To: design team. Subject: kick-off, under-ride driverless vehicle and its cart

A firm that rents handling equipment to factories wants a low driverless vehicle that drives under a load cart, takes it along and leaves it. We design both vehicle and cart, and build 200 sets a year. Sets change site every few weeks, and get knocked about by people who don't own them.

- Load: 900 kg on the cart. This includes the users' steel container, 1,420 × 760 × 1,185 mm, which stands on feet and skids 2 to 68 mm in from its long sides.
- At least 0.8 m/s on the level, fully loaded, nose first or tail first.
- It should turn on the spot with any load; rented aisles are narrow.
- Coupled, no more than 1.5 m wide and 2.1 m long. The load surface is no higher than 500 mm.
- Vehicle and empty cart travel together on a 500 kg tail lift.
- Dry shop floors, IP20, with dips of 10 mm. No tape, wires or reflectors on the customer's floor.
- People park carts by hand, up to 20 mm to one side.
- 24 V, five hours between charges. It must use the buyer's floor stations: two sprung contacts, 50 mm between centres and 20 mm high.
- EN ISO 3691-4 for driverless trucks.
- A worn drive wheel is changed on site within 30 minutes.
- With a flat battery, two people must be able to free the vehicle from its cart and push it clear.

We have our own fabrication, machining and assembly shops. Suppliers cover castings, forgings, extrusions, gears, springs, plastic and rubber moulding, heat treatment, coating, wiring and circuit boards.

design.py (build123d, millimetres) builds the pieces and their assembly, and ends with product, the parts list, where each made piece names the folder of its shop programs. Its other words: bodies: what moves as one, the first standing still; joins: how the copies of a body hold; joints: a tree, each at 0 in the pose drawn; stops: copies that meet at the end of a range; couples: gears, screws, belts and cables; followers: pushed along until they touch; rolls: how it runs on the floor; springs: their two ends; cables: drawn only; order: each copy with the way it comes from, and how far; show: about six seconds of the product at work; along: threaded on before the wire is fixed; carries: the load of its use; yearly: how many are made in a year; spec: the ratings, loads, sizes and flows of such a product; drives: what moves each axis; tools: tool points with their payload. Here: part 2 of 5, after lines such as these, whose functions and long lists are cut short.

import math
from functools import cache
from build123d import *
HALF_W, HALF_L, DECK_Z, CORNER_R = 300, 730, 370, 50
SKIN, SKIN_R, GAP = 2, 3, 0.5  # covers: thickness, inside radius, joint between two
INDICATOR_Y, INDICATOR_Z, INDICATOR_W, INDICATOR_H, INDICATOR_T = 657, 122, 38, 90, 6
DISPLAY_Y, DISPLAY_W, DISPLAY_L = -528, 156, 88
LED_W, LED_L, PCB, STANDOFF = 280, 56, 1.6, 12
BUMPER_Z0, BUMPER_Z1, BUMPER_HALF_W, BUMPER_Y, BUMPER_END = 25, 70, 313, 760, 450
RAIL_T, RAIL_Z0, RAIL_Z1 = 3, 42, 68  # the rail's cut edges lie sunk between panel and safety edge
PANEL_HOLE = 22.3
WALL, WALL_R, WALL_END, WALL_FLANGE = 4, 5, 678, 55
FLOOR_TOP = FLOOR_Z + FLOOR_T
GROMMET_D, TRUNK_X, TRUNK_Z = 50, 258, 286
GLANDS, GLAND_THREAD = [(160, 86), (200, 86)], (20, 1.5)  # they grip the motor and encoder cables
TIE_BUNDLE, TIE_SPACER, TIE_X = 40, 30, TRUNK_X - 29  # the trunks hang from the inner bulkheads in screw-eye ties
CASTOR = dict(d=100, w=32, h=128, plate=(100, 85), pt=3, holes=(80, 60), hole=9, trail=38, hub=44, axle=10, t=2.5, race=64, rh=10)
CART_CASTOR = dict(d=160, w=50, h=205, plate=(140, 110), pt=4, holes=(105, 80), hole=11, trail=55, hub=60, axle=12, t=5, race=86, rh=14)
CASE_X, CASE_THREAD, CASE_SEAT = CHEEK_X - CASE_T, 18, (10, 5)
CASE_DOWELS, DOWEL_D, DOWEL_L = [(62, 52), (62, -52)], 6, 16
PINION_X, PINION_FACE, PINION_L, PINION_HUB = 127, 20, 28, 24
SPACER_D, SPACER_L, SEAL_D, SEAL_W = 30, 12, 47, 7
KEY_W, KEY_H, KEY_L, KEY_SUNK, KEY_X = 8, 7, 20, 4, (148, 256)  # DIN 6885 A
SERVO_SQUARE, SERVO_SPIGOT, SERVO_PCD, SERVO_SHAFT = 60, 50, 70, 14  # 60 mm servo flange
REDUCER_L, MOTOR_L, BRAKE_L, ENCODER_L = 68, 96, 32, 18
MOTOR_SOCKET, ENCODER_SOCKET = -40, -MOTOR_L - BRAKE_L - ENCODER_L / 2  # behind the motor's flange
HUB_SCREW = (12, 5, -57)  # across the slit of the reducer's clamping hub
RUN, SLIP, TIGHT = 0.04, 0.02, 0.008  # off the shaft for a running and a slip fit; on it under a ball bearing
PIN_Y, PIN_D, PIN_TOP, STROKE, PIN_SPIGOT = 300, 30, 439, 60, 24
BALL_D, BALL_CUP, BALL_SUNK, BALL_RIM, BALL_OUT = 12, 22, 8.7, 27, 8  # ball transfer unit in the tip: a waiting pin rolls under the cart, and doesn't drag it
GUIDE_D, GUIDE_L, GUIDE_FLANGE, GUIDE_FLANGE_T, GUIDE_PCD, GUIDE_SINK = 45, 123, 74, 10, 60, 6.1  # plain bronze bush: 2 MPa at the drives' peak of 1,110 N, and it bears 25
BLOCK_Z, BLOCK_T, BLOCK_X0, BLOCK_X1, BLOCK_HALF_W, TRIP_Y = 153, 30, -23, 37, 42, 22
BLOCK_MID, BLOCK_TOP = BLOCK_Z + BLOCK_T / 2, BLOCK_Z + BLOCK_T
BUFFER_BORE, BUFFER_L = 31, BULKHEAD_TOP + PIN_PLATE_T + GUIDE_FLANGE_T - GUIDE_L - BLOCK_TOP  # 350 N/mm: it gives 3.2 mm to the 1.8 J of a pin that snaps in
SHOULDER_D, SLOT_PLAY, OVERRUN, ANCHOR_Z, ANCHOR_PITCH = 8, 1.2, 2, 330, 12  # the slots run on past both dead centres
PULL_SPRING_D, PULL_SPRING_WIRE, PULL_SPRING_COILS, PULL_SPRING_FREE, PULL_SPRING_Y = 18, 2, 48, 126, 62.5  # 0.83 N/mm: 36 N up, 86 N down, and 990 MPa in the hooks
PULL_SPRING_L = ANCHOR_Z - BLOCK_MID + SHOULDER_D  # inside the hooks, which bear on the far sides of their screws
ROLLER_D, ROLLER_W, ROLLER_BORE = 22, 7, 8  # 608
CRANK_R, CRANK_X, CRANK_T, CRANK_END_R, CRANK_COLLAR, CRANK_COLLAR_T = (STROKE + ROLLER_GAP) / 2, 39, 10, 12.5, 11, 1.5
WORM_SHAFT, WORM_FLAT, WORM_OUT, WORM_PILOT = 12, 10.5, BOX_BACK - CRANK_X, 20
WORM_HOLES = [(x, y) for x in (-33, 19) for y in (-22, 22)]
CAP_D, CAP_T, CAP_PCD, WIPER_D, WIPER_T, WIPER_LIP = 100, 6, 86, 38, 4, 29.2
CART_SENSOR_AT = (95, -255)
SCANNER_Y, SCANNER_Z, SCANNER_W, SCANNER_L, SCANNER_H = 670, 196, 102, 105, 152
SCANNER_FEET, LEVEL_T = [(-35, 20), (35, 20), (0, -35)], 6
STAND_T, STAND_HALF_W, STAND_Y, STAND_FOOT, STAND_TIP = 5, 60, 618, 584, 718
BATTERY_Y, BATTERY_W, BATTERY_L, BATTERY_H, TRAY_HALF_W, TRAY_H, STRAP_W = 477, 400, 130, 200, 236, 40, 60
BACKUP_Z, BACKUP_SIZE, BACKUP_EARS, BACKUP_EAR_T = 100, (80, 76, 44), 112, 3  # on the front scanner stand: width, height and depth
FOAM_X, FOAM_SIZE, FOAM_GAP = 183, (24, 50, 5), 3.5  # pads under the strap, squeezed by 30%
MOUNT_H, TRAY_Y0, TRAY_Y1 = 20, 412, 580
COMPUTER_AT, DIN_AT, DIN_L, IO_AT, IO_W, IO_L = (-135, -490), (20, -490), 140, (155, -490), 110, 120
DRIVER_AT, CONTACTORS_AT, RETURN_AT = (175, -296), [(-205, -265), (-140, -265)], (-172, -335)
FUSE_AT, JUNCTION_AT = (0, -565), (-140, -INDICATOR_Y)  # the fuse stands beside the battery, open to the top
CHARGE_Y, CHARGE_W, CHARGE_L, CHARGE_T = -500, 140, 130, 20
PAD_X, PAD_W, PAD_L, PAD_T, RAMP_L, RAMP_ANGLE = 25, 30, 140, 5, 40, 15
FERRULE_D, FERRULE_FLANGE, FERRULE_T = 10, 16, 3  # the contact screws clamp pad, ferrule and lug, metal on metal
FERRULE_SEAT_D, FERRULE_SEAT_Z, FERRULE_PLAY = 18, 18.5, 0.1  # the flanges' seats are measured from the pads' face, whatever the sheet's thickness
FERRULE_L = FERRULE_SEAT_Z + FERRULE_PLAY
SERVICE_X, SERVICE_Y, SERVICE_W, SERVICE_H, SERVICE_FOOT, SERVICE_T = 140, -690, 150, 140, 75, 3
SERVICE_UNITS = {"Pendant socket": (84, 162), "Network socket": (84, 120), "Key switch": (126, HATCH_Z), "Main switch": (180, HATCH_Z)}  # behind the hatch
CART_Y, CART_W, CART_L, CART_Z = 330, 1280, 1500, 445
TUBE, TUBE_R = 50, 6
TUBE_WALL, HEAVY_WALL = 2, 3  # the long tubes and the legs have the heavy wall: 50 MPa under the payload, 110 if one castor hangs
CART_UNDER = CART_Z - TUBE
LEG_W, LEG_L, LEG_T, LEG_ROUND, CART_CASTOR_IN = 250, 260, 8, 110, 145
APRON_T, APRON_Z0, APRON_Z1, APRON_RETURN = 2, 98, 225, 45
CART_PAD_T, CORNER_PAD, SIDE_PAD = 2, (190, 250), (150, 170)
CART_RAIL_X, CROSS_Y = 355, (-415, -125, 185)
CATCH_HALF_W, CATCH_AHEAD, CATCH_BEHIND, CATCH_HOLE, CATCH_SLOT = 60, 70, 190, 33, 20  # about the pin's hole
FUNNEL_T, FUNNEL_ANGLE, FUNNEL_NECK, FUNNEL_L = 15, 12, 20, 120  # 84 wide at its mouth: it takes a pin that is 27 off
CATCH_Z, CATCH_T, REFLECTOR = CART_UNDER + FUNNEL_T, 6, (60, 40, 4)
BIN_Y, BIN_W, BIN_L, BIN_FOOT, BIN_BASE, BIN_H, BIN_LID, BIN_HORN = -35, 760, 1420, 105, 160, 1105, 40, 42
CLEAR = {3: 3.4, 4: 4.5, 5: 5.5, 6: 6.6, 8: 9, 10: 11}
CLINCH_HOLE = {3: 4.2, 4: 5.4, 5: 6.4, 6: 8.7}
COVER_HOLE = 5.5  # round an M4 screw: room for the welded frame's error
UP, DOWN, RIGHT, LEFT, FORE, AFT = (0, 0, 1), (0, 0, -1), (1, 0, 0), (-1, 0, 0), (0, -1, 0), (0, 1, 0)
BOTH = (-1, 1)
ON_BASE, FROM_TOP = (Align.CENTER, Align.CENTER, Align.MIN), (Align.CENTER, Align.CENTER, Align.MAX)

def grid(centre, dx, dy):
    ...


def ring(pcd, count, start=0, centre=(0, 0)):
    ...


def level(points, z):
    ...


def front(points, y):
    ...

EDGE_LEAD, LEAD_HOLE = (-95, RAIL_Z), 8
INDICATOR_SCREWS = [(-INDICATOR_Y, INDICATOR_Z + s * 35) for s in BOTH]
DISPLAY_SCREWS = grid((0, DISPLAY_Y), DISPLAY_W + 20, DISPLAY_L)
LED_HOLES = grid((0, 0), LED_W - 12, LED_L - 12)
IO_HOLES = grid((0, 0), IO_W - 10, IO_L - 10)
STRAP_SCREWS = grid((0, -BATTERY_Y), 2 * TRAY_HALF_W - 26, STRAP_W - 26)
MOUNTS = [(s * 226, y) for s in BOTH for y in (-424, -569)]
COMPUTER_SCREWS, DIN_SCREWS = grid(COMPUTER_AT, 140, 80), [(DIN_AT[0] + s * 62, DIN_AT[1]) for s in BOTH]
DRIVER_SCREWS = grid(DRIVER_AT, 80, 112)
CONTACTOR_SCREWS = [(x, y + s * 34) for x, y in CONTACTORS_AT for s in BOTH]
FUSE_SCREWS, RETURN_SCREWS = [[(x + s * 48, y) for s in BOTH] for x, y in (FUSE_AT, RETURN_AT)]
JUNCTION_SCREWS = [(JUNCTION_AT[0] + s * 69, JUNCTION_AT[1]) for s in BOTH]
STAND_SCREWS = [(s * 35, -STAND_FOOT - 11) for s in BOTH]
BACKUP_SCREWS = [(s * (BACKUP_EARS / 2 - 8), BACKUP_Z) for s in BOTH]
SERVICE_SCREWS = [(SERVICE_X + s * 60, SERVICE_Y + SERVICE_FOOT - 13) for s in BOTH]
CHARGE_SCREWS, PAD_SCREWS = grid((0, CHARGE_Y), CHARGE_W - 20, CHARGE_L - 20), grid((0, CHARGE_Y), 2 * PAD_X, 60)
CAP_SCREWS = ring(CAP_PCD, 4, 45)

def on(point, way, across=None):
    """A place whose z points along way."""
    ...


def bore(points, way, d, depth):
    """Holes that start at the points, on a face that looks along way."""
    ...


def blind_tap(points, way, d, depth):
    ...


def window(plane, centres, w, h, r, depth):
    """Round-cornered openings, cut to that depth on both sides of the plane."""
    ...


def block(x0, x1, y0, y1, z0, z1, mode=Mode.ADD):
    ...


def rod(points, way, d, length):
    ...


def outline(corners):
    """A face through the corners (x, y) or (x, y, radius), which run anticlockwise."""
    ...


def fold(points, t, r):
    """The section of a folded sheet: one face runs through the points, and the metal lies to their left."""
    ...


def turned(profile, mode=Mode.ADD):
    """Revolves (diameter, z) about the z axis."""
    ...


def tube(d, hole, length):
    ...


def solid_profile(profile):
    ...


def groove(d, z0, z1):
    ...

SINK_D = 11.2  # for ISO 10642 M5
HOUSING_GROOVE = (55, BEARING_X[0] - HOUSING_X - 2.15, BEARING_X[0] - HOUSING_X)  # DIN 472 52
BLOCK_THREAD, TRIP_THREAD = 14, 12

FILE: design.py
@cache
def make_pin_block():
    z = BLOCK_T / 2
    with BuildPart() as part:
        block(BLOCK_X0, BLOCK_X1, -BLOCK_HALF_W, BLOCK_HALF_W, 0, BLOCK_T)
        bore([(0, 0, BLOCK_T)], UP, PIN_SPIGOT, BLOCK_T)
        blind_tap([(BLOCK_X0, TRIP_Y, z)], LEFT, 6, TRIP_THREAD)
        for s in BOTH:
            blind_tap([(0, s * BLOCK_HALF_W, z)], (0, s, 0), 6, BLOCK_THREAD)
    return part.part


PIN_L, PIN_FOOT, PIN_THREAD = PIN_TOP - BALL_OUT - BLOCK_TOP, 1 - BLOCK_T, 22  # from the shoulder, which stands on the block
PIN_PROFILE = [(PIN_SPIGOT - 2, PIN_FOOT), (PIN_SPIGOT - SLIP, PIN_FOOT + 1), (PIN_SPIGOT - SLIP, 0), (PIN_D - SLIP, 0), (PIN_D - SLIP, PIN_L - 1.5), (BALL_RIM, PIN_L)]
BALL_BORE = BALL_CUP + 0.1  # the ball unit bears on its rim, and retaining compound keeps it in
BALL_SEAT = [(BALL_BORE + 0.6, PIN_L), (BALL_BORE, PIN_L - 0.3), (BALL_BORE, PIN_L - BALL_SUNK - 1.3)]


@cache
def make_tow_pin():
    with BuildPart() as pin:
        turned(solid_profile(PIN_PROFILE))
        turned(solid_profile(BALL_SEAT), Mode.SUBTRACT)
        blind_tap([(0, 0, PIN_FOOT)], DOWN, 10, PIN_THREAD)
    return pin.part


@cache
def make_pin_buffer():
    return tube(GUIDE_D, BUFFER_BORE, BUFFER_L)


CRANK_SCREW_Z, CRANK_FLAT = 6, WORM_FLAT - WORM_SHAFT / 2 + SLIP  # the flat carries the torque; the set screw holds the crank along its shaft


@cache
def make_crank():
    with BuildPart() as crank:
        with BuildSketch():
            SlotCenterPoint((CRANK_R / 2, 0), (CRANK_R, 0), 2 * CRANK_END_R)
        extrude(amount=CRANK_T)
        with BuildSketch():
            Circle(WORM_SHAFT / 2 + SLIP)
            split(bisect_by=Plane.YZ.offset(-CRANK_FLAT))
        extrude(amount=CRANK_T, mode=Mode.SUBTRACT)
        bore([(CRANK_R, 0, CRANK_T)], UP, ROLLER_BORE, CRANK_T)
        bore([(-CRANK_END_R, 0, CRANK_T - CRANK_SCREW_Z)], LEFT, 4, CRANK_END_R)
    return crank.part


CRANK_PIN_L = CRANK_COLLAR_T + ROLLER_W + 2.5
CRANK_PIN_GROOVE = (7.6, CRANK_COLLAR_T + ROLLER_W, CRANK_COLLAR_T + ROLLER_W + 0.9)  # DIN 471 8
CRANK_PIN_PROFILE = [
    (ROLLER_BORE - 1, 0.5 - CRANK_T), (ROLLER_BORE + 0.04, 1 - CRANK_T), (ROLLER_BORE + 0.04, 0), (CRANK_COLLAR, 0), (CRANK_COLLAR, CRANK_COLLAR_T),
    (ROLLER_BORE + TIGHT, CRANK_COLLAR_T), (ROLLER_BORE + TIGHT, CRANK_PIN_L - 0.3), (ROLLER_BORE - 0.6, CRANK_PIN_L),
]


@cache
def make_crank_pin():
    with BuildPart() as pin:
        turned(solid_profile(CRANK_PIN_PROFILE))
        groove(*CRANK_PIN_GROOVE)
    return pin.part


@cache
def make_pin_spring():  # drawn as the tube that its coils fill, from hook to hook
    return tube(PULL_SPRING_D, PULL_SPRING_D - 2 * PULL_SPRING_WIRE, PULL_SPRING_L)


CAP_OUTSIDE = [(CAP_D, 0), (CAP_D, CAP_T - 2), (CAP_D - 4, CAP_T)]
CAP_INSIDE = [(PIN_D + 1, 0), (PIN_D + 1, CAP_T)]


@cache
def make_pin_flange():
    with BuildPart() as cap:
        turned(CAP_OUTSIDE + CAP_INSIDE[::-1])
        bore(level(CAP_SCREWS, CAP_T), UP, COVER_HOLE, CAP_T)  # it is centred on the pin, then screwed down
    return cap.part


# ---- Trays, brackets and boards


@cache
def make_scanner_stand():
    top = SCANNER_Z - LEVEL_T
    with BuildPart() as stand:
        section = fold([(-STAND_TIP, top - STAND_T), (-STAND_Y - STAND_T, top - STAND_T), (-STAND_Y - STAND_T, FLOOR_TOP), (-STAND_FOOT, FLOOR_TOP)], STAND_T, WALL_R)
        extrude(Plane.YZ * section, amount=STAND_HALF_W, both=True)
        bore([(x, y - SCANNER_Y, top) for x, y in SCANNER_FEET], UP, CLEAR[5], STAND_T)
        bore(level(STAND_SCREWS, FLOOR_TOP + STAND_T), UP, CLEAR[5], STAND_T)
        bore(front(BACKUP_SCREWS, -STAND_Y - STAND_T), FORE, 5, STAND_T)
    return stand.part


@cache
def make_service_bracket():
    with BuildPart() as bracket:
        section = fold([(SERVICE_Y, FLOOR_TOP + SERVICE_H), (SERVICE_Y, FLOOR_TOP), (SERVICE_Y + SERVICE_FOOT, FLOOR_TOP)], SERVICE_T, SKIN_R)
        extrude(Plane.YZ.offset(SERVICE_X) * section, amount=SERVICE_W / 2, both=True)
        bore(front(SERVICE_UNITS.values(), SERVICE_Y), FORE, PANEL_HOLE, SERVICE_T)
        bore(level(SERVICE_SCREWS, FLOOR_TOP + SERVICE_T), UP, CLEAR[5], SERVICE_T)
    return bracket.part


@cache
def make_battery_tray():
    y = BATTERY_L / 2 + SKIN + SKIN_R
    with BuildPart() as tray:
        extrude(Plane.YZ * fold([(-y, TRAY_H), (-y, 0), (y, 0), (y, TRAY_H)], SKIN, SKIN_R), amount=TRAY_HALF_W, both=True)
        bore([(x, y + BATTERY_Y, SKIN) for x, y in STRAP_SCREWS], UP, CLEAR[6], SKIN)
    return tray.part


@cache
def make_battery_strap():
    x, top = BATTERY_W / 2 + 1, BATTERY_H + FOAM_GAP
    with BuildPart() as strap:
        extrude(Plane.XZ * fold([(-TRAY_HALF_W, 0), (-x, 0), (-x, top), (x, top), (x, 0), (TRAY_HALF_W, 0)], SKIN, SKIN_R), amount=STRAP_W / 2, both=True)
        bore([(x, y + BATTERY_Y, SKIN) for x, y in STRAP_SCREWS], UP, CLEAR[6], SKIN)
    return strap.part


IO_SCREWS = [(IO_AT[0] + x, IO_AT[1] + y) for x, y in IO_HOLES]


@cache
def make_control_plate():
    with BuildPart() as plate:
        with BuildSketch():
            with Locations((0, -(TRAY_Y0 + TRAY_Y1) / 2)):
                RectangleRounded(2 * TRAY_HALF_W + 4, TRAY_Y1 - TRAY_Y0, 6)
        extrude(amount=SKIN)
        bore(level(MOUNTS, SKIN), UP, CLEAR[6], SKIN)
        bore(level(COMPUTER_SCREWS + DIN_SCREWS, SKIN), UP, CLINCH_HOLE[4], SKIN)
        bore(level(IO_SCREWS, SKIN), UP, CLINCH_HOLE[3], SKIN)
    return plate.part


def bare_board(w, l, holes):
    with BuildPart() as board:
        with BuildSketch():
            Rectangle(w, l)
        extrude(amount=PCB)
        bore(level(holes, PCB), UP, 3.2, PCB)
    return board.part


@cache
def make_io_board():
    return bare_board(IO_W, IO_L, IO_HOLES)


@cache
def make_led_board():
    return bare_board(LED_W, LED_L, LED_HOLES)


CONTACT_HOLES, FERRULE_HOLES = [[(x, y - CHARGE_Y) for x, y in screws] for screws in (CHARGE_SCREWS, PAD_SCREWS)]


@cache
def make_contact_block():
    with BuildPart() as part:
        with BuildSketch():
            RectangleRounded(CHARGE_W, CHARGE_L, 8)
        extrude(amount=CHARGE_T)
        bore(level(CONTACT_HOLES, CHARGE_T), UP, CLEAR[5], CHARGE_T)
        bore(level(FERRULE_HOLES, CHARGE_T), UP, FERRULE_D, CHARGE_T)
        bore(level(FERRULE_HOLES, CHARGE_T), UP, FERRULE_SEAT_D, CHARGE_T - FERRULE_SEAT_Z)
    return part.part


FERRULE_PROFILE = [(FERRULE_D - 0.8, -FERRULE_L), (FERRULE_D - 0.2, 0.3 - FERRULE_L), (FERRULE_D - 0.2, 0), (FERRULE_FLANGE, 0), (FERRULE_FLANGE, FERRULE_T)]


@cache
def make_contact_ferrule():
    """It stands on the pad and carries the current up through the block, which takes none of the screw's load."""
    with BuildPart() as ferrule:
        turned([(CLEAR[5], -FERRULE_L), *FERRULE_PROFILE, (CLEAR[5], FERRULE_T)])
    return ferrule.part


@cache
def make_charging_pad():
    """Both ends are bent back as run-on ramps; z = 0 lies on the block."""
    tip, rise = PAD_L / 2 + RAMP_L * math.cos(math.radians(RAMP_ANGLE)), RAMP_L * math.sin(math.radians(RAMP_ANGLE))
    with BuildPart() as pad:
        extrude(Plane.YZ * fold([(-tip, -rise), (-PAD_L / 2, 0), (PAD_L / 2, 0), (tip, -rise)], PAD_T, WALL_R), amount=PAD_W / 2, both=True)
        with Locations(*{(0, y - CHARGE_Y, PAD_T) for _, y in PAD_SCREWS}):
            CounterSinkHole(CLEAR[5] / 2, SINK_D / 2, counter_sink_angle=90)
    return pad.part


# ---- Cart

VENT_D = 5


def cart_tube(length, wall=TUBE_WALL):
    with BuildPart() as part:
        with BuildSketch():
            RectangleRounded(TUBE, TUBE, TUBE_R)
            RectangleRounded(TUBE - 2 * wall, TUBE - 2 * wall, TUBE_R - wall, mode=Mode.SUBTRACT)
        extrude(amount=length)
        bore([(TUBE / 2, 0, TUBE)], RIGHT, VENT_D, wall)  # vent
    return part.part


LEG_Z = CART_CASTOR["h"] + LEG_T
TUBE_LENGTHS = {
    "long": CART_L - 2 * TUBE, "end": CART_W - 2 * TUBE, "cross": 2 * CART_RAIL_X - TUBE, "stub": CART_W / 2 - CART_RAIL_X - 1.5 * TUBE,
    "corner": CART_Z - LEG_Z, "leg": CART_UNDER - LEG_Z,
}


@cache
def make_long_tube():
    return cart_tube(TUBE_LENGTHS["long"], HEAVY_WALL)


@cache
def make_end_tube():
    return cart_tube(TUBE_LENGTHS["end"])


@cache
def make_cross_tube():
    return cart_tube(TUBE_LENGTHS["cross"])


@cache
def make_stub_tube():
    return cart_tube(TUBE_LENGTHS["stub"])


@cache
def make_corner_post():
    return cart_tube(TUBE_LENGTHS["corner"], HEAVY_WALL)


@cache
def make_leg_post():
    return cart_tube(TUBE_LENGTHS["leg"], HEAVY_WALL)


CART_CASTOR_BOLTS = grid((CART_CASTOR_IN, CART_CASTOR_IN), *CART_CASTOR["holes"])


@cache
def make_leg_plate():
    with BuildPart() as plate:
        extrude(outline([(0, 0, TUBE_R), (LEG_W, 0, TUBE_R), (LEG_W, LEG_L, LEG_ROUND), (0, LEG_L, TUBE_R)]), amount=LEG_T / 2, both=True)
        bore(level(CART_CASTOR_BOLTS, LEG_T / 2), UP, CLEAR[10], LEG_T)
    return plate.part


@cache
def make_leg_apron():
    with BuildPart() as apron:
        section = fold([(LEG_W, APRON_RETURN), (LEG_W, 0), (0, 0), (0, LEG_L), (APRON_RETURN, LEG_L)], APRON_T, TUBE_R)
        extrude(section, amount=(APRON_Z1 - APRON_Z0) / 2, both=True)
    return apron.part


def cart_pad(size):
    with BuildPart() as pad:
        with BuildSketch():
            RectangleRounded(*size, TUBE_R)
        extrude(amount=CART_PAD_T)
    return pad.part


@cache
def make_corner_pad():
    return cart_pad(CORNER_PAD)


@cache
def make_side_pad():
    return cart_pad(SIDE_PAD)


@cache
def make_catch_plate():
    with BuildPart() as plate:
        block(-CATCH_HALF_W, CATCH_HALF_W, -CATCH_AHEAD, CATCH_BEHIND, 0, CATCH_T)
        with BuildSketch():
            with Locations((CART_SENSOR_AT[0], CART_SENSOR_AT[1] + PIN_Y)):  # lug for the reflector
                RectangleRounded(REFLECTOR[0] + 24, REFLECTOR[1] + 10, 5)
        extrude(amount=CATCH_T)
        bore([(0, 0, CATCH_T)], UP, CATCH_HOLE, CATCH_T)
    return plate.part


@cache
def make_slotted_catch_plate():
    with BuildPart() as plate:
        block(-CATCH_HALF_W, CATCH_HALF_W, -CATCH_AHEAD, CATCH_BEHIND, 0, CATCH_T)
        window(Plane.XY, [(0, 0)], CATCH_HOLE, CATCH_HOLE + CATCH_SLOT, CATCH_HOLE / 2, CATCH_T)
    return plate.part


@cache
def make_catch_guide():
    """Two make a funnel. The vehicle comes under the cart from behind; 150 short of their holes the pins rise, and wait on their
    springs under the catch plates. As it creeps on, their balls roll there, and the funnels draw the cart over until the pins snap in."""
    neck, side = CATCH_HOLE / 2, CATCH_HALF_W - 6  # a step for the weld
    mouth, end = neck + FUNNEL_L * math.tan(math.radians(FUNNEL_ANGLE)), CATCH_BEHIND - 10
    with BuildPart() as guide:
        corners = [(neck, -FUNNEL_NECK, 3), (side, -FUNNEL_NECK, 3), (side, end, 3), (mouth, end, 3), (mouth, FUNNEL_NECK + FUNNEL_L, 20), (neck, FUNNEL_NECK, 20)]
        extrude(outline(corners), amount=FUNNEL_T / 2, both=True)
    return guide.part


# ---- Standard parts and bought units

# Thread: head diameter, head height, key
HEADS = {
    "Cap screw": {3: (5.5, 3, 2.5), 4: (7, 4, 3), 5: (8.5, 5, 4), 6: (10, 6, 5), 8: (13, 8, 6), 10: (16, 10, 8)},
    "Button screw": {4: (7.6, 2.2, 2.5), 5: (9.5, 2.75, 3), 6: (10.5, 3.3, 4)},
    "Hex bolt": {6: (10, 4, 0), 8: (13, 5.3, 0), 10: (16, 6.4, 0)},
    "Sunk screw": {5: (11.2, 3.1, 3)},
    "Set screw": {4: (4, 0, 2)},
}
STANDARDS = {"Cap screw": "ISO4762", "Button screw": "ISO7380", "Hex bolt": "ISO4017", "Sunk screw": "ISO10642", "Set screw": "ISO4026"}


def hexagon(across, z0, z1, mode=Mode.ADD):
    with BuildSketch(Plane.XY.offset(z0)) as section:
        RegularPolygon(across / 2, 6, major_radius=False)
    extrude(section.sketch, amount=z1 - z0, mode=mode)


@cache
def make_screw(kind, d, length):
    head, high, key = HEADS[kind][d]
    top = 0 if kind in ("Sunk screw", "Set screw") else high
    shank = [(0, -length), (0.8 * d, -length), (d, 0.1 * d - length)]
    with BuildPart() as screw:
        if kind == "Sunk screw":
            turned(shank + [(d, -high), (head, 0), (0, 0)])
        else:
            turned(shank + [(d, 0), (0, 0)])
        if kind == "Cap screw":
            turned([(0, 0), (head, 0), (head, 0.9 * high), (0.9 * head, high), (0, high)])
        if kind == "Button screw":
            with BuildSketch(Plane.XZ):
                with BuildLine():
                    Polyline((0.2 * head, high), (0, high), (0, 0), (head / 2, 0), (head / 2, 0.15 * high))
                    RadiusArc((0.2 * head, high), (head / 2, 0.15 * high), 0.55 * head)
                make_face()
            revolve(axis=Axis.Z)
        if kind == "Hex bolt":
            hexagon(head, 0, high)
        else:
            hexagon(key, top - 0.5 * d, top, Mode.SUBTRACT)
    return screw.part


@cache
def make_thumb_screw():  # its knurl isn't drawn
    with BuildPart() as screw:
        turned(solid_profile([(3.2, -8), (4, -7.6), (4, 0), (15.2, 0), (16, 0.4), (16, 3.1), (15.2, 3.5)]))
    return screw.part


@cache
def make_nut(d, across, high):
    with BuildPart() as nut:
        hexagon(across, 0, high)
        bore([(0, 0, high)], UP, d, high)
    return nut.part


@cache
def make_ring(d, hole, length):
    return tube(d, hole, length)


@cache
def make_clinch_nut(d, across, high=2):
    with BuildPart() as nut:
        turned([(d, -0.9), (CLINCH_HOLE[d], -0.9), (CLINCH_HOLE[d], 0), (across, 0), (across, high), (d, high)])
    return nut.part


@cache
def make_shoulder_screw(length):
    with BuildPart() as screw:
        turned([(0, -11), (5, -11), (6, -10.5), (6, 0), (SHOULDER_D, 0), (SHOULDER_D, length), (13, length), (13, length + 5.5), (0, length + 5.5)])
        hexagon(4, length + 2.2, length + 5.5, Mode.SUBTRACT)
    return screw.part


# DIN 471 by shaft: thickness, lug height, width at the back, plier hole, lug width, groove, gap
CIRCLIPS = {8: (0.8, 3.2, 1.5, 1.2, 2.4, 7.6, 1.8), 25: (1.2, 4.4, 3, 2, 4, 23.9, 4.2)}


@cache
def make_circlip(shaft):
    t, lug, back, eye, wide, seat, gap = CIRCLIPS[shaft]
    inner, across = seat / 2, (gap + wide) / 2
    with BuildPart() as clip:
        with BuildSketch() as flat:
            with Locations((0, 0.2 * back)):
                Circle(inner + 0.8 * back)
            with Locations((-across, -0.6 * inner), (across, -0.6 * inner)):
                Rectangle(wide, inner + lug, align=(Align.CENTER, Align.MAX))
            Circle(inner + lug, mode=Mode.INTERSECT)
            Circle(inner, mode=Mode.SUBTRACT)
            Rectangle(gap, inner + 2 * lug, align=(Align.CENTER, Align.MAX), mode=Mode.SUBTRACT)
            fillet(flat.vertices(), 0.15 * back)
            with Locations(*[(s * across, -math.sqrt((inner + lug - eye) ** 2 - across**2)) for s in BOTH]):
                Circle(eye / 2, mode=Mode.SUBTRACT)
        extrude(amount=t)
    return clip.part


@cache
def make_bore_circlip():
    t, lug, back, eye, outer, gap = 2, 6.7, 4.7, 2.5, HOUSING_GROOVE[0] / 2, 7.6  # DIN 472 52
    reach, across = outer - lug + eye, gap / 2 + eye
    turn = math.asin(across / reach)
    with BuildPart() as clip:
        with BuildSketch() as flat:
            Circle(outer + back)
            with Locations((0, -0.2 * back)):
                Circle(outer - 0.8 * back, mode=Mode.SUBTRACT)
            with Locations(Rot(0, 0, math.degrees(turn)) * Pos(-gap / 4, -outer)):
                Rectangle(2 * eye + gap / 2, 2 * lug)
            mirror(about=Plane.YZ)
            Circle(outer, mode=Mode.INTERSECT)
            Rectangle(gap, 2 * outer, align=(Align.CENTER, Align.MAX), mode=Mode.SUBTRACT)
            fillet(flat.vertices(), 0.2 * back)
            with Locations(*[(s * across, -reach * math.cos(turn)) for s in BOTH]):
                Circle(eye / 2, mode=Mode.SUBTRACT)
        extrude(amount=t)
    return clip.part


@cache
def make_shaft_seal():
    """The open side, toward the grease, is up."""
    r, room = SPACER_D / 2, (SEAL_D - SPACER_D) / 2
    rim = [(0.93, 0), (1, 0.1), (1, 0.9), (0.93, 1), (0.76, 1), (0.72, 0.95), (0.72, 0.28)]
    lip = [(0.3, 0.28), (0.25, 0.42), (0.3, 0.56), (0.3, 0.76), (0.36, 0.8), (0.36, 0.88), (0.3, 0.95), (0.23, 0.95), (0, 0.72), (0.205, 0.28), (0.22, 0)]
    with BuildPart() as seal:
        with BuildSketch(Plane.XZ):
            Polygon(*[(r + a * room, b * SEAL_W) for a, b in rim], *[(r + a * SEAL_W, b * SEAL_W) for a, b in lip], align=None)
            with Locations((r + 0.34 * SEAL_W, 0.66 * SEAL_W)):
                Circle(0.07 * SEAL_W)  # garter spring
        revolve(axis=Axis.Z)
    return seal.part


@cache
def make_hex_standoff():
    across = 5.5
    with BuildPart() as standoff:
        Cylinder(0.59 * across, STANDOFF, align=ON_BASE)
        chamfer(standoff.edges().filter_by(GeomType.CIRCLE), 0.08 * across)
        with BuildSketch():
            RegularPolygon(across / 2, 6, major_radius=False, rotation=30)
        extrude(amount=STANDOFF, mode=Mode.INTERSECT)
        bore([(0, 0, STANDOFF)], UP, 3, STANDOFF)
    return standoff.part


@cache
def make_dowel():  # m6; drawn at its nominal size
    with BuildPart() as dowel:
        turned(solid_profile([(DOWEL_D - 1.2, 0), (DOWEL_D, 0.6), (DOWEL_D, DOWEL_L - 0.6), (DOWEL_D - 1.2, DOWEL_L)]))
    return dowel.part


@cache
def make_key():  # a drive fit in its P9 keyway; drawn at its nominal size
    with BuildPart() as key:
        with BuildSketch():
            SlotOverall(KEY_L, KEY_W)
        extrude(amount=KEY_H)
    return key.part


@cache
def make_bush(hole, d, length, flange, t):  # sold oversize for an H7 bore; drawn at its nominal size
    with BuildPart() as bush:
        turned([(hole, t - length), (d - 0.4 * t, t - length), (d, t - length + 0.6), (d, 0), (flange, 0), (flange, t), (hole, t)])
    return bush.part


@cache
def make_ball_cup():  # drawn without its bed of small balls
    with BuildPart() as cup:
        turned(solid_profile([(BALL_CUP - 3, -BALL_SUNK), (BALL_CUP, 1.5 - BALL_SUNK), (BALL_CUP, 0), (BALL_RIM, 0), (BALL_RIM, 0.5), (BALL_D + 1, BALL_OUT - 3)]))
        with Locations((0, 0, BALL_OUT - BALL_D / 2)):
            Sphere(BALL_D / 2 + 0.1, mode=Mode.SUBTRACT)
    return cup.part


@cache
def make_ball():
    with BuildPart() as ball:
        with Locations((0, 0, BALL_OUT - BALL_D / 2)):
            Sphere(BALL_D / 2)
    return ball.part


@cache
def make_pin_bush():
    """The flange lies under z = 0."""
    holes = level(ring(GUIDE_PCD, 4, 45), -GUIDE_FLANGE_T)
    with BuildPart() as bush:
        rod([(0, 0, -GUIDE_FLANGE_T)], UP, GUIDE_D, GUIDE_L)
        chamfer(bush.edges().filter_by(GeomType.CIRCLE), 0.02 * GUIDE_D)
        Cylinder(GUIDE_FLANGE / 2, GUIDE_FLANGE_T, align=FROM_TOP)
        bore(holes, DOWN, CLEAR[6], GUIDE_FLANGE_T)
        bore(holes, DOWN, 11, GUIDE_SINK)
        bore([(0, 0, -GUIDE_FLANGE_T)], DOWN, PIN_D + RUN, GUIDE_L)
    return bush.part


@cache
def make_grommet(hole, t):
    """It snaps into a hole in a wall t thick."""
    way, flange, barb = 0.8 * hole - 1.4, 1.1 * hole + 2.2, 1.04 * hole + 0.8
    with BuildPart() as grommet:
        turned([(way, 2), (flange - 2, 2), (flange, 0), (hole, 0), (hole, -t), (barb, -t), (0.95 * hole, -t - 3), (way, -t - 3)])
    return grommet.part

@cache
def make_rubber_mount():
    with BuildPart() as mount:
        turned([(0, -18), (6, -18), (6, 0), (20, 0), (20, MOUNT_H), (6, MOUNT_H), (6, MOUNT_H - 7), (0, MOUNT_H - 7)])
    return mount.part


@cache
def make_foam_pad():
    with BuildPart() as pad:
        Box(*FOAM_SIZE, align=FROM_TOP)
    return pad.part


GLAND_KEY, GLAND_H, GLAND_RING, GLAND_HEX, GLAND_TAIL, GLAND_NECK, GLAND_SEAL, GLAND_WAY = 25, 27, 1, 6.5, 8, 21.2, 17.2, 13  # on the wall at z = 0


def gland_hexagon(z0, z1):
    with BuildPart() as flats:
        rod([(0, 0, z0)], UP, 1.156 * GLAND_KEY, z1 - z0)
        chamfer(flats.faces().sort_by(Axis.Z)[-1].edges(), 0.05 * GLAND_KEY)
        hexagon(GLAND_KEY, z0, z1, Mode.INTERSECT)
    return flats.part


@cache
def make_gland_body():
    d, top, way = GLAND_THREAD[0], 0.66 * GLAND_H, GLAND_WAY + 0.8
    with BuildPart() as body:
        add(gland_hexagon(GLAND_RING, GLAND_HEX))
        turned(solid_profile([(d - 1.4, -GLAND_TAIL), (d, 0.7 - GLAND_TAIL), (d, GLAND_RING + 0.5), (GLAND_NECK, GLAND_RING + 0.5), (GLAND_NECK, top)]))
        turned(solid_profile([(way, -GLAND_TAIL), (way, GLAND_HEX), (GLAND_SEAL, GLAND_HEX), (GLAND_SEAL, top)]), Mode.SUBTRACT)
    return body.part


@cache
def make_gland_seal():
    outside, tip = GLAND_SEAL - 0.1, 0.93 * GLAND_H
    with BuildPart() as seal:
        turned([(GLAND_WAY, GLAND_HEX), (outside, GLAND_HEX), (outside, 0.7 * GLAND_H), (GLAND_WAY + 1.2, tip), (GLAND_WAY, tip)])
        add(tube(GLAND_KEY, GLAND_THREAD[0] + 0.2, GLAND_RING))
    return seal.part


@cache
def make_gland_nut():
    low, mouth, r, waist = GLAND_HEX + 1, GLAND_WAY + 1.4, 0.48 * GLAND_KEY, 0.7 * GLAND_H
    inside = [(GLAND_NECK + 0.1, low), (GLAND_NECK + 0.1, 0.67 * GLAND_H), (GLAND_SEAL, waist + 0.1), (mouth, 0.93 * GLAND_H), (mouth, GLAND_H)]
    with BuildPart() as nut:
        add(gland_hexagon(low, 0.64 * GLAND_H))
        with BuildSketch(Plane.XZ):
            with BuildLine():
                Polyline((mouth / 2 + 0.5, GLAND_H), (0, GLAND_H), (0, low), (r, low), (r, waist))
                RadiusArc((r, waist), (mouth / 2 + 0.5, GLAND_H), -0.42 * GLAND_KEY)
            make_face()
        revolve(axis=Axis.Z)
        turned(solid_profile(inside), Mode.SUBTRACT)
    return nut.part


TIE_EYE_T = 1.8


@cache
def make_cable_tie():
    """The eye's back lies on z = 0; the bundle runs along y."""
    r, strap, wide, head, reach = TIE_BUNDLE / 2, 1.2, 3.6, 6.4, TRUNK_X - TIE_X
    with BuildPart() as tie:
        Cylinder(4.4, TIE_EYE_T, align=ON_BASE)
        block(0, reach - r, -3.1, 3.1, 0, TIE_EYE_T)
        block(4.4, reach - r, -4.4, 4.4, 0, head)
        with BuildSketch(Plane.XZ):
            with Locations((reach, r + (head + strap) / 2)):
                Circle(r + strap)
                Rectangle(r + strap, r + strap, align=(Align.MAX, Align.MAX))
                Circle(r, mode=Mode.SUBTRACT)
                Rectangle(r, r, align=(Align.MAX, Align.MAX), mode=Mode.SUBTRACT)
        extrude(amount=wide / 2, both=True)
        bore([(0, 0, TIE_EYE_T)], UP, 4.4, TIE_EYE_T)
    return tie.part


def castor_plate(c):
    crown = c["pt"] + c["rh"] + c["t"]
    with BuildPart() as plate:
        with BuildSketch():
            RectangleRounded(*c["plate"], 2.5 * c["pt"])
        extrude(amount=-c["pt"])
        bore(level(grid((0, 0), *c["holes"]), 0), UP, c["hole"], c["pt"])
        with Locations(on((0, 0, -c["pt"]), DOWN)):  # upper ball race
            Cone(0.36 * c["race"], 0.46 * c["race"], 0.45 * c["rh"], align=ON_BASE)
        with Locations((0, 0, -crown / 2 - 0.2)):  # king pin
            Cylinder(c["axle"] / 2 + 1, crown + 0.4 - c["pt"])
        with Locations(on((0, 0, -crown - 0.2), DOWN)):
            Cone(0.8 * c["axle"] + 1, 0.6 * c["axle"], 0.3 * c["axle"], align=ON_BASE)
        Cylinder(0.8 * c["axle"], c["pt"], mode=Mode.SUBTRACT)
    return plate.part


def castor_axle(c):
    return (-c["trail"], 0, c["d"] / 2 - c["h"])


def castor_fork(c):
    top, wide, (x, _, z) = -c["pt"] - c["rh"], c["hub"] / 2 + c["t"], castor_axle(c)
    with BuildPart() as fork:
        with BuildSketch(Plane.YZ):
            with Locations((0, top - c["h"])):
                RectangleRounded(2 * wide, 2 * c["h"], 2.5 * c["t"])
                RectangleRounded(c["hub"], 2 * (c["h"] - c["t"]), 1.5 * c["t"], mode=Mode.SUBTRACT)
        extrude(amount=2 * c["d"], both=True)
        with BuildSketch(Plane.XZ):
            with Locations((x, z)):
                Circle(1.3 * c["axle"])
            with Locations((0, top - c["rh"] / 2)):
                Rectangle(c["race"], c["rh"])
            make_hull()
        extrude(amount=c["d"], both=True, mode=Mode.INTERSECT)
        with Locations((0, 0, top)):  # lower ball race
            Cone(c["race"] / 2, 0.46 * c["race"], c["rh"] / 2, align=ON_BASE)
            Cylinder(c["axle"] / 2 + 1.1, 3 * c["rh"], mode=Mode.SUBTRACT)
        with Locations(on((x, 0, z), AFT)):
            Cylinder(c["axle"] / 2, 2 * wide + 1.6 * c["axle"])
        for s in BOTH:  # bolt head and nut
            with BuildSketch(Plane((x, s * wide, z), RIGHT, (0, s, 0))):
                RegularPolygon(0.8 * c["axle"], 6, major_radius=False)
            extrude(amount=0.65 * c["axle"])
    return fork.part


def castor_wheel(c):
    with BuildPart() as wheel:
        with Locations(on(castor_axle(c), AFT)):
            Cylinder(c["d"] / 2, c["w"])
            fillet(wheel.edges().filter_by(GeomType.CIRCLE), 0.16 * c["w"])
            with Locations((0, 0, c["w"] / 2), (0, 0, -c["w"] / 2)):
                Cylinder(0.38 * c["d"], 0.06 * c["w"], mode=Mode.SUBTRACT)
                Cylinder(0.33 * c["d"], 0.6 * c["w"], mode=Mode.SUBTRACT)
            Cylinder(0.9 * c["axle"] + 2, c["hub"] - 0.4)
            Cylinder(c["axle"] / 2 + 0.1, c["hub"], mode=Mode.SUBTRACT)
    return wheel.part


@cache
def make_castor(part, cart):
    return {"plate": castor_plate, "fork": castor_fork, "wheel": castor_wheel}[part](CART_CASTOR if cart else CASTOR)


def servo_flange(z0, z1):
    with BuildSketch(Plane.XY.offset(z0)) as section:
        RectangleRounded(SERVO_SQUARE, SERVO_SQUARE, 4)
    extrude(section.sketch, amount=z1 - z0)


SERVO_SCREWS = ring(SERVO_PCD, 4, 45)
REDUCER_SHOULDER, REDUCER_TIP = PINION_X - CASE_X, PINION_X + PINION_L - 0.5 - CASE_X
SOCKET_L, PLUG_L, PLUG_GRIP = 10, 36, 8  # M12 x 1 sockets and their keyed plugs
POWER_THREAD = 23  # M23 x 1
MAIN_THREAD, MAIN_PITCH = 40, 1.5  # M40 x 1.5, whose contacts take 16 mm2
POWER_PLUG, CHARGING_PLUG = (MAIN_THREAD, 46, 80), (POWER_THREAD, 28, 45)  # straight: thread, body and length
MOTOR_PLUG, ENCODER_PLUG = (POWER_THREAD, 26, 42, 42), (12, 15, 24, 28)  # angled: thread, body, height of the outlet, and its reach


@cache
def make_reducer():
    with BuildPart() as reducer:
        turned([(0, 3), (SERVO_SPIGOT - SLIP, 3), (SERVO_SPIGOT - SLIP, 0), (58, 0), (58, -REDUCER_L), (0, -REDUCER_L)])
        servo_flange(-12, 0)
        servo_flange(-REDUCER_L, 14 - REDUCER_L)
        turned([(0, 3), (17.1, 3), (17.1, -14), (44, -14), (44, 3.5 - REDUCER_L), (SERVO_SPIGOT, 3.5 - REDUCER_L), (SERVO_SPIGOT, -REDUCER_L), (0, -REDUCER_L)], Mode.SUBTRACT)
        bore(level(SERVO_SCREWS, 0), UP, 5, 11)
        bore(level(SERVO_SCREWS, -REDUCER_L), DOWN, 5, 11)
        bore([(HUB_SCREW[0], SERVO_SQUARE / 2, HUB_SCREW[2])], AFT, 8, SERVO_SQUARE / 2)  # for the key
    return reducer.part


@cache
def make_reducer_output():
    with BuildPart() as shaft:
        turned([(0, -30), (43.9, -30), (43.9, -14.1), (17, -14.1), (17, REDUCER_SHOULDER), (SERVO_SHAFT - SLIP, REDUCER_SHOULDER), (SERVO_SHAFT - SLIP, REDUCER_TIP), (0, REDUCER_TIP)])
        block(5, 9, -2.5, 2.5, REDUCER_SHOULDER + 3, REDUCER_TIP - 3)
        bore([(0, 0, REDUCER_TIP)], UP, 5, 13)
    return shaft.part


@cache
def make_reducer_input():
    with BuildPart() as hub:
        turned([(0, -30.1), (43.9, -30.1), (43.9, -36), (34, -36), (34, 5 - REDUCER_L), (SERVO_SHAFT, 5 - REDUCER_L), (SERVO_SHAFT, -37), (0, -37)])
        block(0, 17, -0.75, 0.75, -40, -REDUCER_L, Mode.SUBTRACT)
        bore([HUB_SCREW], FORE, 7.6, 12)
        bore([HUB_SCREW], AFT, CLEAR[4], HUB_SCREW[1])
        bore([HUB_SCREW], AFT, 4, 20)
    return hub.part


@cache
def make_motor_stator():
    with BuildPart() as stator:
        servo_flange(-MOTOR_L, 0)
        bore(level(ring(SERVO_PCD + 10, 4, 45), -8), UP, 20, MOTOR_L)
        Cylinder(SERVO_SPIGOT / 2 - SLIP, 3, align=ON_BASE)
        turned([(0, 3), (14.1, 3), (14.1, -14), (33, -14), (33, 12 - MOTOR_L), (14.1, 12 - MOTOR_L), (14.1, -MOTOR_L), (0, -MOTOR_L)], Mode.SUBTRACT)
        bore(level(SERVO_SCREWS, 0), UP, CLEAR[5], 8)
        rod([(SERVO_SQUARE / 2, 0, MOTOR_SOCKET)], RIGHT, POWER_THREAD, SOCKET_L)
    return stator.part


@cache
def make_motor_rotor():
    disc, end = -MOTOR_L - 6, -MOTOR_L - BRAKE_L - 8
    with BuildPart() as rotor:
        turned([
            (0, 30), (14, 30), (14, -14.2), (32, -14.2), (32, 12.2 - MOTOR_L), (14, 12.2 - MOTOR_L), (14, disc + 4), (44, disc + 4), (44, disc),
            (10, disc), (10, end + 2), (30, end + 2), (30, end), (0, end),
        ])
    return rotor.part


@cache
def make_motor_brake():
    with BuildPart() as brake:
        turned([(46, 0), (56, 0), (56, -BRAKE_L), (11, -BRAKE_L), (11, -6.2), (46, -6.2)])
    return brake.part


@cache
def make_motor_encoder():
    with BuildPart() as encoder:
        turned([(40, 0), (56, 0), (56, 2 - ENCODER_L), (52, -ENCODER_L), (0, -ENCODER_L), (0, -11), (40, -11)])
        block(22, SERVO_SQUARE / 2, -8, 8, 1 - ENCODER_L, -1)
        rod([(SERVO_SQUARE / 2, 0, -ENCODER_L / 2)], RIGHT, 12, SOCKET_L)
    return encoder.part


@cache
def make_plug():
    with BuildPart() as plug:
        turned([(12, 0), (15, 0), (15, 24), (9, PLUG_L), (0, PLUG_L), (0, PLUG_GRIP), (12, PLUG_GRIP)])
    return plug.part


@cache
def make_angled_plug(thread, d, high, reach):
    """Its cable leaves along +x."""
    with BuildPart() as plug:
        Cylinder(d / 2 + 1, 2 * PLUG_GRIP - 2, align=ON_BASE)  # coupling ring
        Cylinder(d / 2, high + d / 2, align=ON_BASE)
        fillet(plug.edges().group_by(Axis.Z)[-1], 0.1 * d)
        rod([(0, 0, high)], RIGHT, 0.75 * d, reach)
        bore([(0, 0, 0)], DOWN, thread, PLUG_GRIP)
    return plug.part


WORM_BOX, WORM_MID, WORM_CAN, WORM_CAN_L, WORM_TAG = (66, 58, 46), -7, 44, 60, 8
WORM_BACK, WORM_AXIS, WORM_THREAD = WORM_MID - WORM_BOX[0] / 2 - WORM_CAN_L, -WORM_BOX[2] / 2, 10


@cache
def make_pin_gearbox():
    with BuildPart() as gearbox:
        with Locations((WORM_MID, 0, 0)):
            Box(*WORM_BOX, align=FROM_TOP)
        fillet(gearbox.edges().filter_by(Axis.Z), 3)
        with BuildSketch(Plane.XY.offset(-2)):
            with Locations((WORM_MID, 0)):
                RectangleRounded(*WORM_BOX[:2], 3)
                RectangleRounded(WORM_BOX[0] - 0.8, WORM_BOX[1] - 0.8, 2.6, mode=Mode.SUBTRACT)
        extrude(amount=-0.4, mode=Mode.SUBTRACT)  # the joint under the cover plate
        Cylinder(WORM_PILOT / 2, 3, align=ON_BASE)
        bore([(0, 0, 3)], UP, WORM_SHAFT + 0.1, WORM_BOX[2] + 3)
        bore(level(WORM_HOLES, 0), UP, 4, WORM_THREAD)
    return gearbox.part


@cache
def make_pin_motor():
    with BuildPart() as motor:
        rod([(WORM_BACK, 0, WORM_AXIS)], RIGHT, WORM_CAN, WORM_CAN_L)
        fillet(motor.faces().sort_by(Axis.X)[0].edges(), 1.5)
        rod([(WORM_BACK, 0, WORM_AXIS)], LEFT, 0.4 * WORM_CAN, 2.4)
    return motor.part


@cache
def make_pin_motor_tags():
    with BuildPart() as tags:
        with Locations(*[(WORM_BACK - WORM_TAG / 2, s * 0.33 * WORM_CAN, WORM_AXIS) for s in BOTH]):
            Box(WORM_TAG, 0.5, 2.8)
            Cylinder(0.6, 3, rotation=(90, 0, 0), mode=Mode.SUBTRACT)
    return tags.part


@cache
def make_pin_motor_shaft():
    with BuildPart() as shaft:
        rod([(0, 0, -WORM_BOX[2])], UP, WORM_SHAFT, WORM_BOX[2] + WORM_OUT)
        chamfer(shaft.edges().filter_by(GeomType.CIRCLE), 0.4)
        block(WORM_FLAT - WORM_SHAFT / 2, WORM_SHAFT, -WORM_SHAFT, WORM_SHAFT, WORM_OUT - CRANK_T, WORM_OUT, Mode.SUBTRACT)
    return shaft.part


GUARD_UNIT, CONTROL_DEEP, SERVICE_DEEP, STOP_DEEP, MARKER_DEEP, SWITCH_L, SENSOR_L = 18, 40, 22, 47, 16, 45, 55  # lengths to their terminals


@cache
def make_panel_unit(head, high, thread, deep):
    """A button, socket or sounder for one round hole; the head lies on the panel at z = 0."""
    with BuildPart() as unit:
        Cylinder(head / 2, high, align=ON_BASE)
        fillet(unit.edges().group_by(Axis.Z)[-1], 2)
        Cylinder(thread / 2, deep, align=FROM_TOP)
        bore([(0, 0, high)], UP, 0.6 * thread, 1.5)
    return unit.part


@cache
def make_turn_switch(head, grip, deep):
    """A rotary switch with its handle or key."""
    with BuildPart() as switch:
        turned([(0, 8), (head - 4, 8), (head, 6), (head, 0), (22, 0), (22, -deep), (0, -deep)])
        block(-grip / 2, grip / 2, -0.3 * head, 0.3 * head, 8, 22)
    return switch.part


MAIN_STUDS = [(0, s * 14, -60) for s in BOTH]


@cache
def make_main_contacts():
    with BuildPart() as contacts:
        block(-25, 25, -25, 25, -50, -9)
        bore([(0, 0, -9)], UP, 22, 9)
        rod(MAIN_STUDS, UP, 8, 10)
    return contacts.part


@cache
def make_stop_body():
    with BuildPart() as body:
        turned([(0, 5), (18.3, 5), (18.3, 11), (27.5, 11), (29.5, 10), (29.5, 0), (22, 0), (22, -13), (0, -13)])
    return body.part


@cache
def make_stop_head():
    with BuildPart() as head:
        rod([(0, 0, 20)], UP, 40, 19)
        fillet(head.edges().group_by(Axis.Z)[-1], 9.5)
        rod([(0, 0, 10)], UP, 18, 10)
    return head.part


@cache
def make_stop_contacts():
    with BuildPart() as contacts:
        block(-14.75, 14.75, -14.75, 14.75, -19, -13)
        for s in BOTH:
            block(s * 0.15, s * 9.85, -19, 19, -STOP_DEEP, -19)
    return contacts.part


@cache
def make_marker_lamp():
    with BuildPart() as lamp:
        with BuildSketch():
            SlotOverall(42, 14)
        extrude(amount=5)
        fillet(lamp.edges().group_by(Axis.Z)[-1], 3)
        Cylinder(5, MARKER_DEEP, align=FROM_TOP)
    return lamp.part


@cache
def make_indicator():
    with BuildPart() as lamp:
        with BuildSketch():
            RectangleRounded(INDICATOR_W, INDICATOR_H, 5)
        extrude(amount=INDICATOR_T)
        fillet(lamp.edges().group_by(Axis.Z)[-1], 2)
        holes = [(0, z - INDICATOR_Z, INDICATOR_T) for _, z in INDICATOR_SCREWS]
        bore(holes, UP, CLEAR[4], INDICATOR_T)
        bore(holes, UP, 8.5, 2)
    return lamp.part


@cache
def make_barrel_sensor(d, length):
    with BuildPart() as sensor:
        turned([(0, 0), (d - 1, 0), (d, -0.5), (d, 6 - length), (0.6 * d, -length), (0, -length)])
    return sensor.part


@cache
def make_safety_edge():
    x, y = HALF_W + RAIL_T, -HALF_L - RAIL_T
    with BuildPart() as edge:
        block(-BUMPER_HALF_W, BUMPER_HALF_W, -BUMPER_Y, -BUMPER_END, BUMPER_Z0, BUMPER_Z1)
        fillet(edge.edges(), 5)
        extrude(outline([(-x, 0), (-x, y, CORNER_R + RAIL_T), (x, y, CORNER_R + RAIL_T), (x, 0)]), amount=BUMPER_Z1, mode=Mode.SUBTRACT)
        bore(front([EDGE_LEAD], y), AFT, LEAD_HOLE + 4, 3.5)  # its lead leaves from here
    return edge.part


SCANNER_BASE, SCANNER_SOCKETS = 92, [(-SCANNER_W / 2, 25, z) for z in (45, 25)]  # supply and safety outputs; Ethernet


@cache
def make_scanner_body():
    x, y = SCANNER_W / 2, SCANNER_L / 2
    with BuildPart() as body:
        extrude(outline([(-x, -y, 40), (x, -y, 40), (x, y, 5), (-x, y, 5)]), amount=SCANNER_BASE)
        bore(level(SCANNER_FEET, 0), DOWN, 5, 12)
        rod(SCANNER_SOCKETS, LEFT, 12, SOCKET_L)
    return body.part


@cache
def make_scanner_optics():
    with BuildPart() as optics:
        turned([(0, SCANNER_BASE), (72, SCANNER_BASE), (92, SCANNER_H - 12), (94, SCANNER_H - 12), (94, SCANNER_H - 3), (88, SCANNER_H), (0, SCANNER_H)])
        block(-11, 11, -SCANNER_L / 2 - 2, -SCANNER_L / 2, 32, SCANNER_BASE + 2)  # status display
        block(-11, 11, -SCANNER_L / 2, -30, SCANNER_BASE, SCANNER_BASE + 2)
    return optics.part


DISPLAY_SOCKET = (DISPLAY_W / 2 + 17, 0, -16)


@cache
def make_display():
    with BuildPart() as display:
        Box(DISPLAY_W + 34, DISPLAY_L + 16, 28, align=FROM_TOP)
        with BuildSketch():
            RectangleRounded(DISPLAY_W, DISPLAY_L, 2)
        extrude(amount=SKIN)
        bore([(x, y - DISPLAY_Y, 0) for x, y in DISPLAY_SCREWS], UP, 4, 8)
        rod([DISPLAY_SOCKET], RIGHT, 12, SOCKET_L)
    return display.part


COMPUTER_H, COMPUTER_SOCKETS = 50, [(26 * k, y) for y in (42, 16) for k in range(-2, 3)]


def feet(screws, centre, w, l, t, d):
    """The fixing flange of a bought box."""
    Box(w, l, t, align=ON_BASE)
    bore([(x - centre[0], y - centre[1], t) for x, y in screws], UP, CLEAR[d], t)


@cache
def make_computer():
    with BuildPart() as computer:
        feet(COMPUTER_SCREWS, COMPUTER_AT, 152, 110, 2, 4)
        Box(124, 110, COMPUTER_H, align=ON_BASE)
        with Locations((0, -26, COMPUTER_H)):
            with GridLocations(10, 0, 12, 1):
                Box(6, 58, 12, align=FROM_TOP, mode=Mode.SUBTRACT)
        rod(level(COMPUTER_SOCKETS, COMPUTER_H), UP, 12, SOCKET_L)
    return computer.part


DIN_H, DIN_PITCH, TERMINAL_DEEP = 7.5, 8, 4  # top-hat rail 35 x 7.5, EN 60715
SAFETY_X, SAFETY_SIZE, CONVERTER_X, CONVERTER_SIZE = -1, (68, 100, 105), 53, (40, 90, 95)
END_STOP_SIZE = (6, 50, 28)


@cache
def make_din_rail():
    with BuildPart() as rail:
        extrude(Plane.YZ * fold([(-17.5, DIN_H - 1), (-13.5, DIN_H - 1), (-13.5, 0), (13.5, 0), (13.5, DIN_H - 1), (17.5, DIN_H - 1)], 1, 0.8), amount=DIN_L / 2, both=True)
        bore([(x - DIN_AT[0], 0, 1) for x, _ in DIN_SCREWS], UP, CLEAR[4], 1)
    return rail.part


def on_rail(w, l, h):
    block(-w / 2, w / 2, -l / 2, l / 2, 4, DIN_H + h)
    block(-w / 2, w / 2, -17.5, 17.5, DIN_H - 1, DIN_H, Mode.SUBTRACT)
    block(-w / 2, w / 2, -15.5, 15.5, 4, DIN_H, Mode.SUBTRACT)


@cache
def make_rail_end_stop():
    with BuildPart() as stop:
        on_rail(*END_STOP_SIZE)
    return stop.part


@cache
def make_din_unit(w, l, h):
    with BuildPart() as unit:
        on_rail(w, l, h)
        with Locations((0, 0, DIN_H + h)):
            with GridLocations(DIN_PITCH, l - 20, w // DIN_PITCH - 1, 2):
                Box(6.5, 8, TERMINAL_DEEP, align=FROM_TOP, mode=Mode.SUBTRACT)
    return unit.part


DRIVER_H, DRIVER_BODY, DRIVER_ROW = 48, 34, 32


@cache
def make_servo_driver():
    with BuildPart() as driver:
        feet(DRIVER_SCREWS, DRIVER_AT, 100, 124, 3, 5)
        Box(100, 96, DRIVER_BODY, align=ON_BASE)
        for y in (-DRIVER_ROW, DRIVER_ROW):
            block(-42, 42, y - 7, y + 7, DRIVER_BODY, DRIVER_H)  # keyed plug-in terminals
    return driver.part


CONTACTOR_D, CONTACTOR_H, CONTACTOR_STUD, BAR_H, FUSE_STUDS, RETURN_STUDS = 52, 66, 13, 34, (-28, 28), (-30, -10, 10, 30)


@cache
def make_contactor():
    with BuildPart() as contactor:
        feet(CONTACTOR_SCREWS[:2], CONTACTORS_AT[0], 24, 82, 5, 5)
        Cylinder(CONTACTOR_D / 2, CONTACTOR_H - 12, align=ON_BASE)
        rod([(0, s * CONTACTOR_STUD, CONTACTOR_H - 12) for s in BOTH], UP, 8, 12)
    return contactor.part


@cache
def make_stud_block(studs):
    """The main fuse's holder, or the return bar."""
    with BuildPart() as holder:
        feet(FUSE_SCREWS, FUSE_AT, 110, 34, 5, 5)
        Box(80, 34, BAR_H - 10, align=ON_BASE)
        rod([(x, 0, BAR_H - 10) for x in studs], UP, 8, 10)
    return holder.part


POLES, POLE_PITCH, JUNCTION_H, JUNCTION_PLUG = 12, 10, 24, 14


@cache
def make_terminal_strip():
    """With its plugs in."""
    with BuildPart() as strip:
        feet(JUNCTION_SCREWS, JUNCTION_AT, 152, 24, 5, 5)
        Box(POLES * POLE_PITCH + 4, 24, JUNCTION_H, align=ON_BASE)
        with Locations((0, 0, JUNCTION_H)):
            with GridLocations(POLE_PITCH, 0, POLES, 1):
                Box(8, 18, JUNCTION_PLUG, align=ON_BASE)
    return strip.part


OUTPUT_SOCKET, CHARGING_SOCKET = [(x, BATTERY_L / 2, 90) for x in (-150, 85)]


@cache
def make_battery():
    with BuildPart() as battery:
        Box(BATTERY_W, BATTERY_L, BATTERY_H, align=ON_BASE)
        fillet(battery.edges().filter_by(Axis.Y), SKIN_R + 2)
        window(Plane.XY.offset(BATTERY_H), [(s * 140, 0) for s in BOTH], 30, 110, 10, 22)  # grips
        rod([OUTPUT_SOCKET], AFT, MAIN_THREAD, SOCKET_L)
        rod([CHARGING_SOCKET], AFT, POWER_THREAD, SOCKET_L)
    return battery.part


BACKUP_SOCKETS = [((x, BACKUP_SIZE[1] / 2, 30), way) for x, way in ((-15, LEFT), (15, UP))]  # output and charging, and the way that each plug looks


@cache
def make_backup_battery():
    """Its back lies on z = 0, and y points up."""
    with BuildPart() as battery:
        Box(*BACKUP_SIZE, align=ON_BASE)
        fillet(battery.edges().filter_by(Axis.Z), 3)
        feet(BACKUP_SCREWS, (0, BACKUP_Z), BACKUP_EARS, 40, BACKUP_EAR_T, 5)
        rod([socket for socket, _ in BACKUP_SOCKETS], AFT, 12, SOCKET_L)
    return battery.part


@cache
def make_power_plug(thread_d, d, length):
    with BuildPart() as plug:
        turned([(thread_d, 0), (d, 0), (d, length - 4), (d - 4, length), (0, length), (0, PLUG_GRIP), (thread_d, PLUG_GRIP)])
    return plug.part


@cache
def make_reflector():
    with BuildPart() as reflector:
        Box(*REFLECTOR, align=FROM_TOP)
    return reflector.part


def container_fittings(face, pocket_x, label_x, label_w, label_h):
    """A document pocket and a label frame on one wall."""
    with Locations(face):
        with Locations((pocket_x, 938)):
            Box(205, 108, 14, align=ON_BASE)
            with Locations((0, 6, 2)):
                Box(195, 110, 9, align=ON_BASE, mode=Mode.SUBTRACT)
        with Locations((label_x, 1028 - label_h / 2)):
            Box(label_w, label_h, 4, align=ON_BASE)
            Box(label_w - 14, label_h - 14, 4, align=ON_BASE, mode=Mode.SUBTRACT)


GUSSET_RIVETS = [(25, 205), (25, 130), (75, 130)]  # from the corner, and high


@cache
def make_container():
    x, y, post, proud, skid_y = BIN_W / 2, BIN_L / 2, 45, 5, 335
    with BuildPart() as container:
        block(proud - x, x - proud, proud - y, y - proud, BIN_BASE, BIN_H)
        block(12 - x, x - 12, 12 - y, y - 12, BIN_FOOT, BIN_BASE)
        for a in BOTH:
            for b in BOTH:
                block(a * x, a * (x - post), b * y, b * (y - post), BIN_FOOT, BIN_H)
                block(a * (x - 8), a * (x - 68), b * (y - 8), b * (y - 78), 0, BIN_FOOT)
                for plane, edge, s in ((Plane.XZ.offset(-b * (y - 6)), x, a), (Plane.YZ.offset(a * (x - 6)), y, b)):
                    gusset = [(s * edge, BIN_FOOT), (s * edge, 235), (s * (edge - post), 235), (s * (edge - 105), BIN_FOOT + 20), (s * (edge - 105), BIN_FOOT)]
                    extrude(plane * outline(gusset[::s]), amount=6, both=True)
                    with Locations(plane):
                        with Locations(*[(s * (edge - inset), z) for inset, z in GUSSET_RIVETS]):
                            Cylinder(7, 16)
                skid = [(b * skid_y, BIN_BASE), (b * skid_y, 0), (b * (y - 70), 0)]
                extrude(Plane.YZ.offset(a * (x - 22)) * fold(skid[::b], 14, 24), amount=20, both=True)
            block(-12, 12, a * (y - 6), a * (y - 46), 0, BIN_BASE)
            block(-50, 50, a * (y - proud), a * (y + 12), BIN_H - 28, BIN_H - 4)  # latch
            container_fittings(on((0, a * (y - proud), 0), (0, a, 0), (-a, 0, 0)), 206, -140, 214, 154)
            container_fittings(on((a * (x - proud), 0, 0), (a, 0, 0), (0, a, 0)), 32, -402, 340, 112)
        block(16 - x, x - 16, 16 - y, y - 16, BIN_FOOT + 10, BIN_H, Mode.SUBTRACT)
    return container.part


@cache
def make_container_lid():
    x, y = BIN_W / 2 + 4, BIN_L / 2 + 4
    with BuildPart() as lid:
        block(-x, x, -y, y, 0, BIN_LID)
        for a in BOTH:
            for b in BOTH:  # stacking corners
                block(a * x, a * (x - 190), b * y, b * (y - 6), BIN_LID, BIN_LID + BIN_HORN)
                block(a * x, a * (x - 6), b * y, b * (y - 205), BIN_LID, BIN_LID + BIN_HORN)
                block(a * (x - 6), a * (x + 3), b * (y - 20), b * (y - 125), 0, BIN_LID)  # corner plate, with a slot to lift by
                window(Plane.YZ.offset(a * (x + 3)), [(b * (y - 85), 12)], 60, 12, 6, 15)
        block(30 - x, x - 30, 30 - y, y - 30, 0, BIN_LID - 6, Mode.SUBTRACT)
    return lid.part


# ---- Where each copy goes, in the order of assembly
# Screws in metal that have no lock washer or second nut go in with medium threadlocker, but for those of the acrylic lens.

PLACES, BODIES, JOINS, JOINTS, STOPS, COUPLES, FOLLOWERS, SPRINGS, DRIVES = {}, {"frame": []}, [], [], [], [], [], [], []
HERE, HALF_TURN = Location(), Rot(0, 0, 180)
ENDS = {"front": HERE, "rear": HALF_TURN}


def spot(at, point):
    return [round(v, 3) + 0 for v in (at * Pos(*point)).position]


def aim(at, way):
    return [round(v, 4) + 0 for v in (at * Pos(*way)).position - at.position]
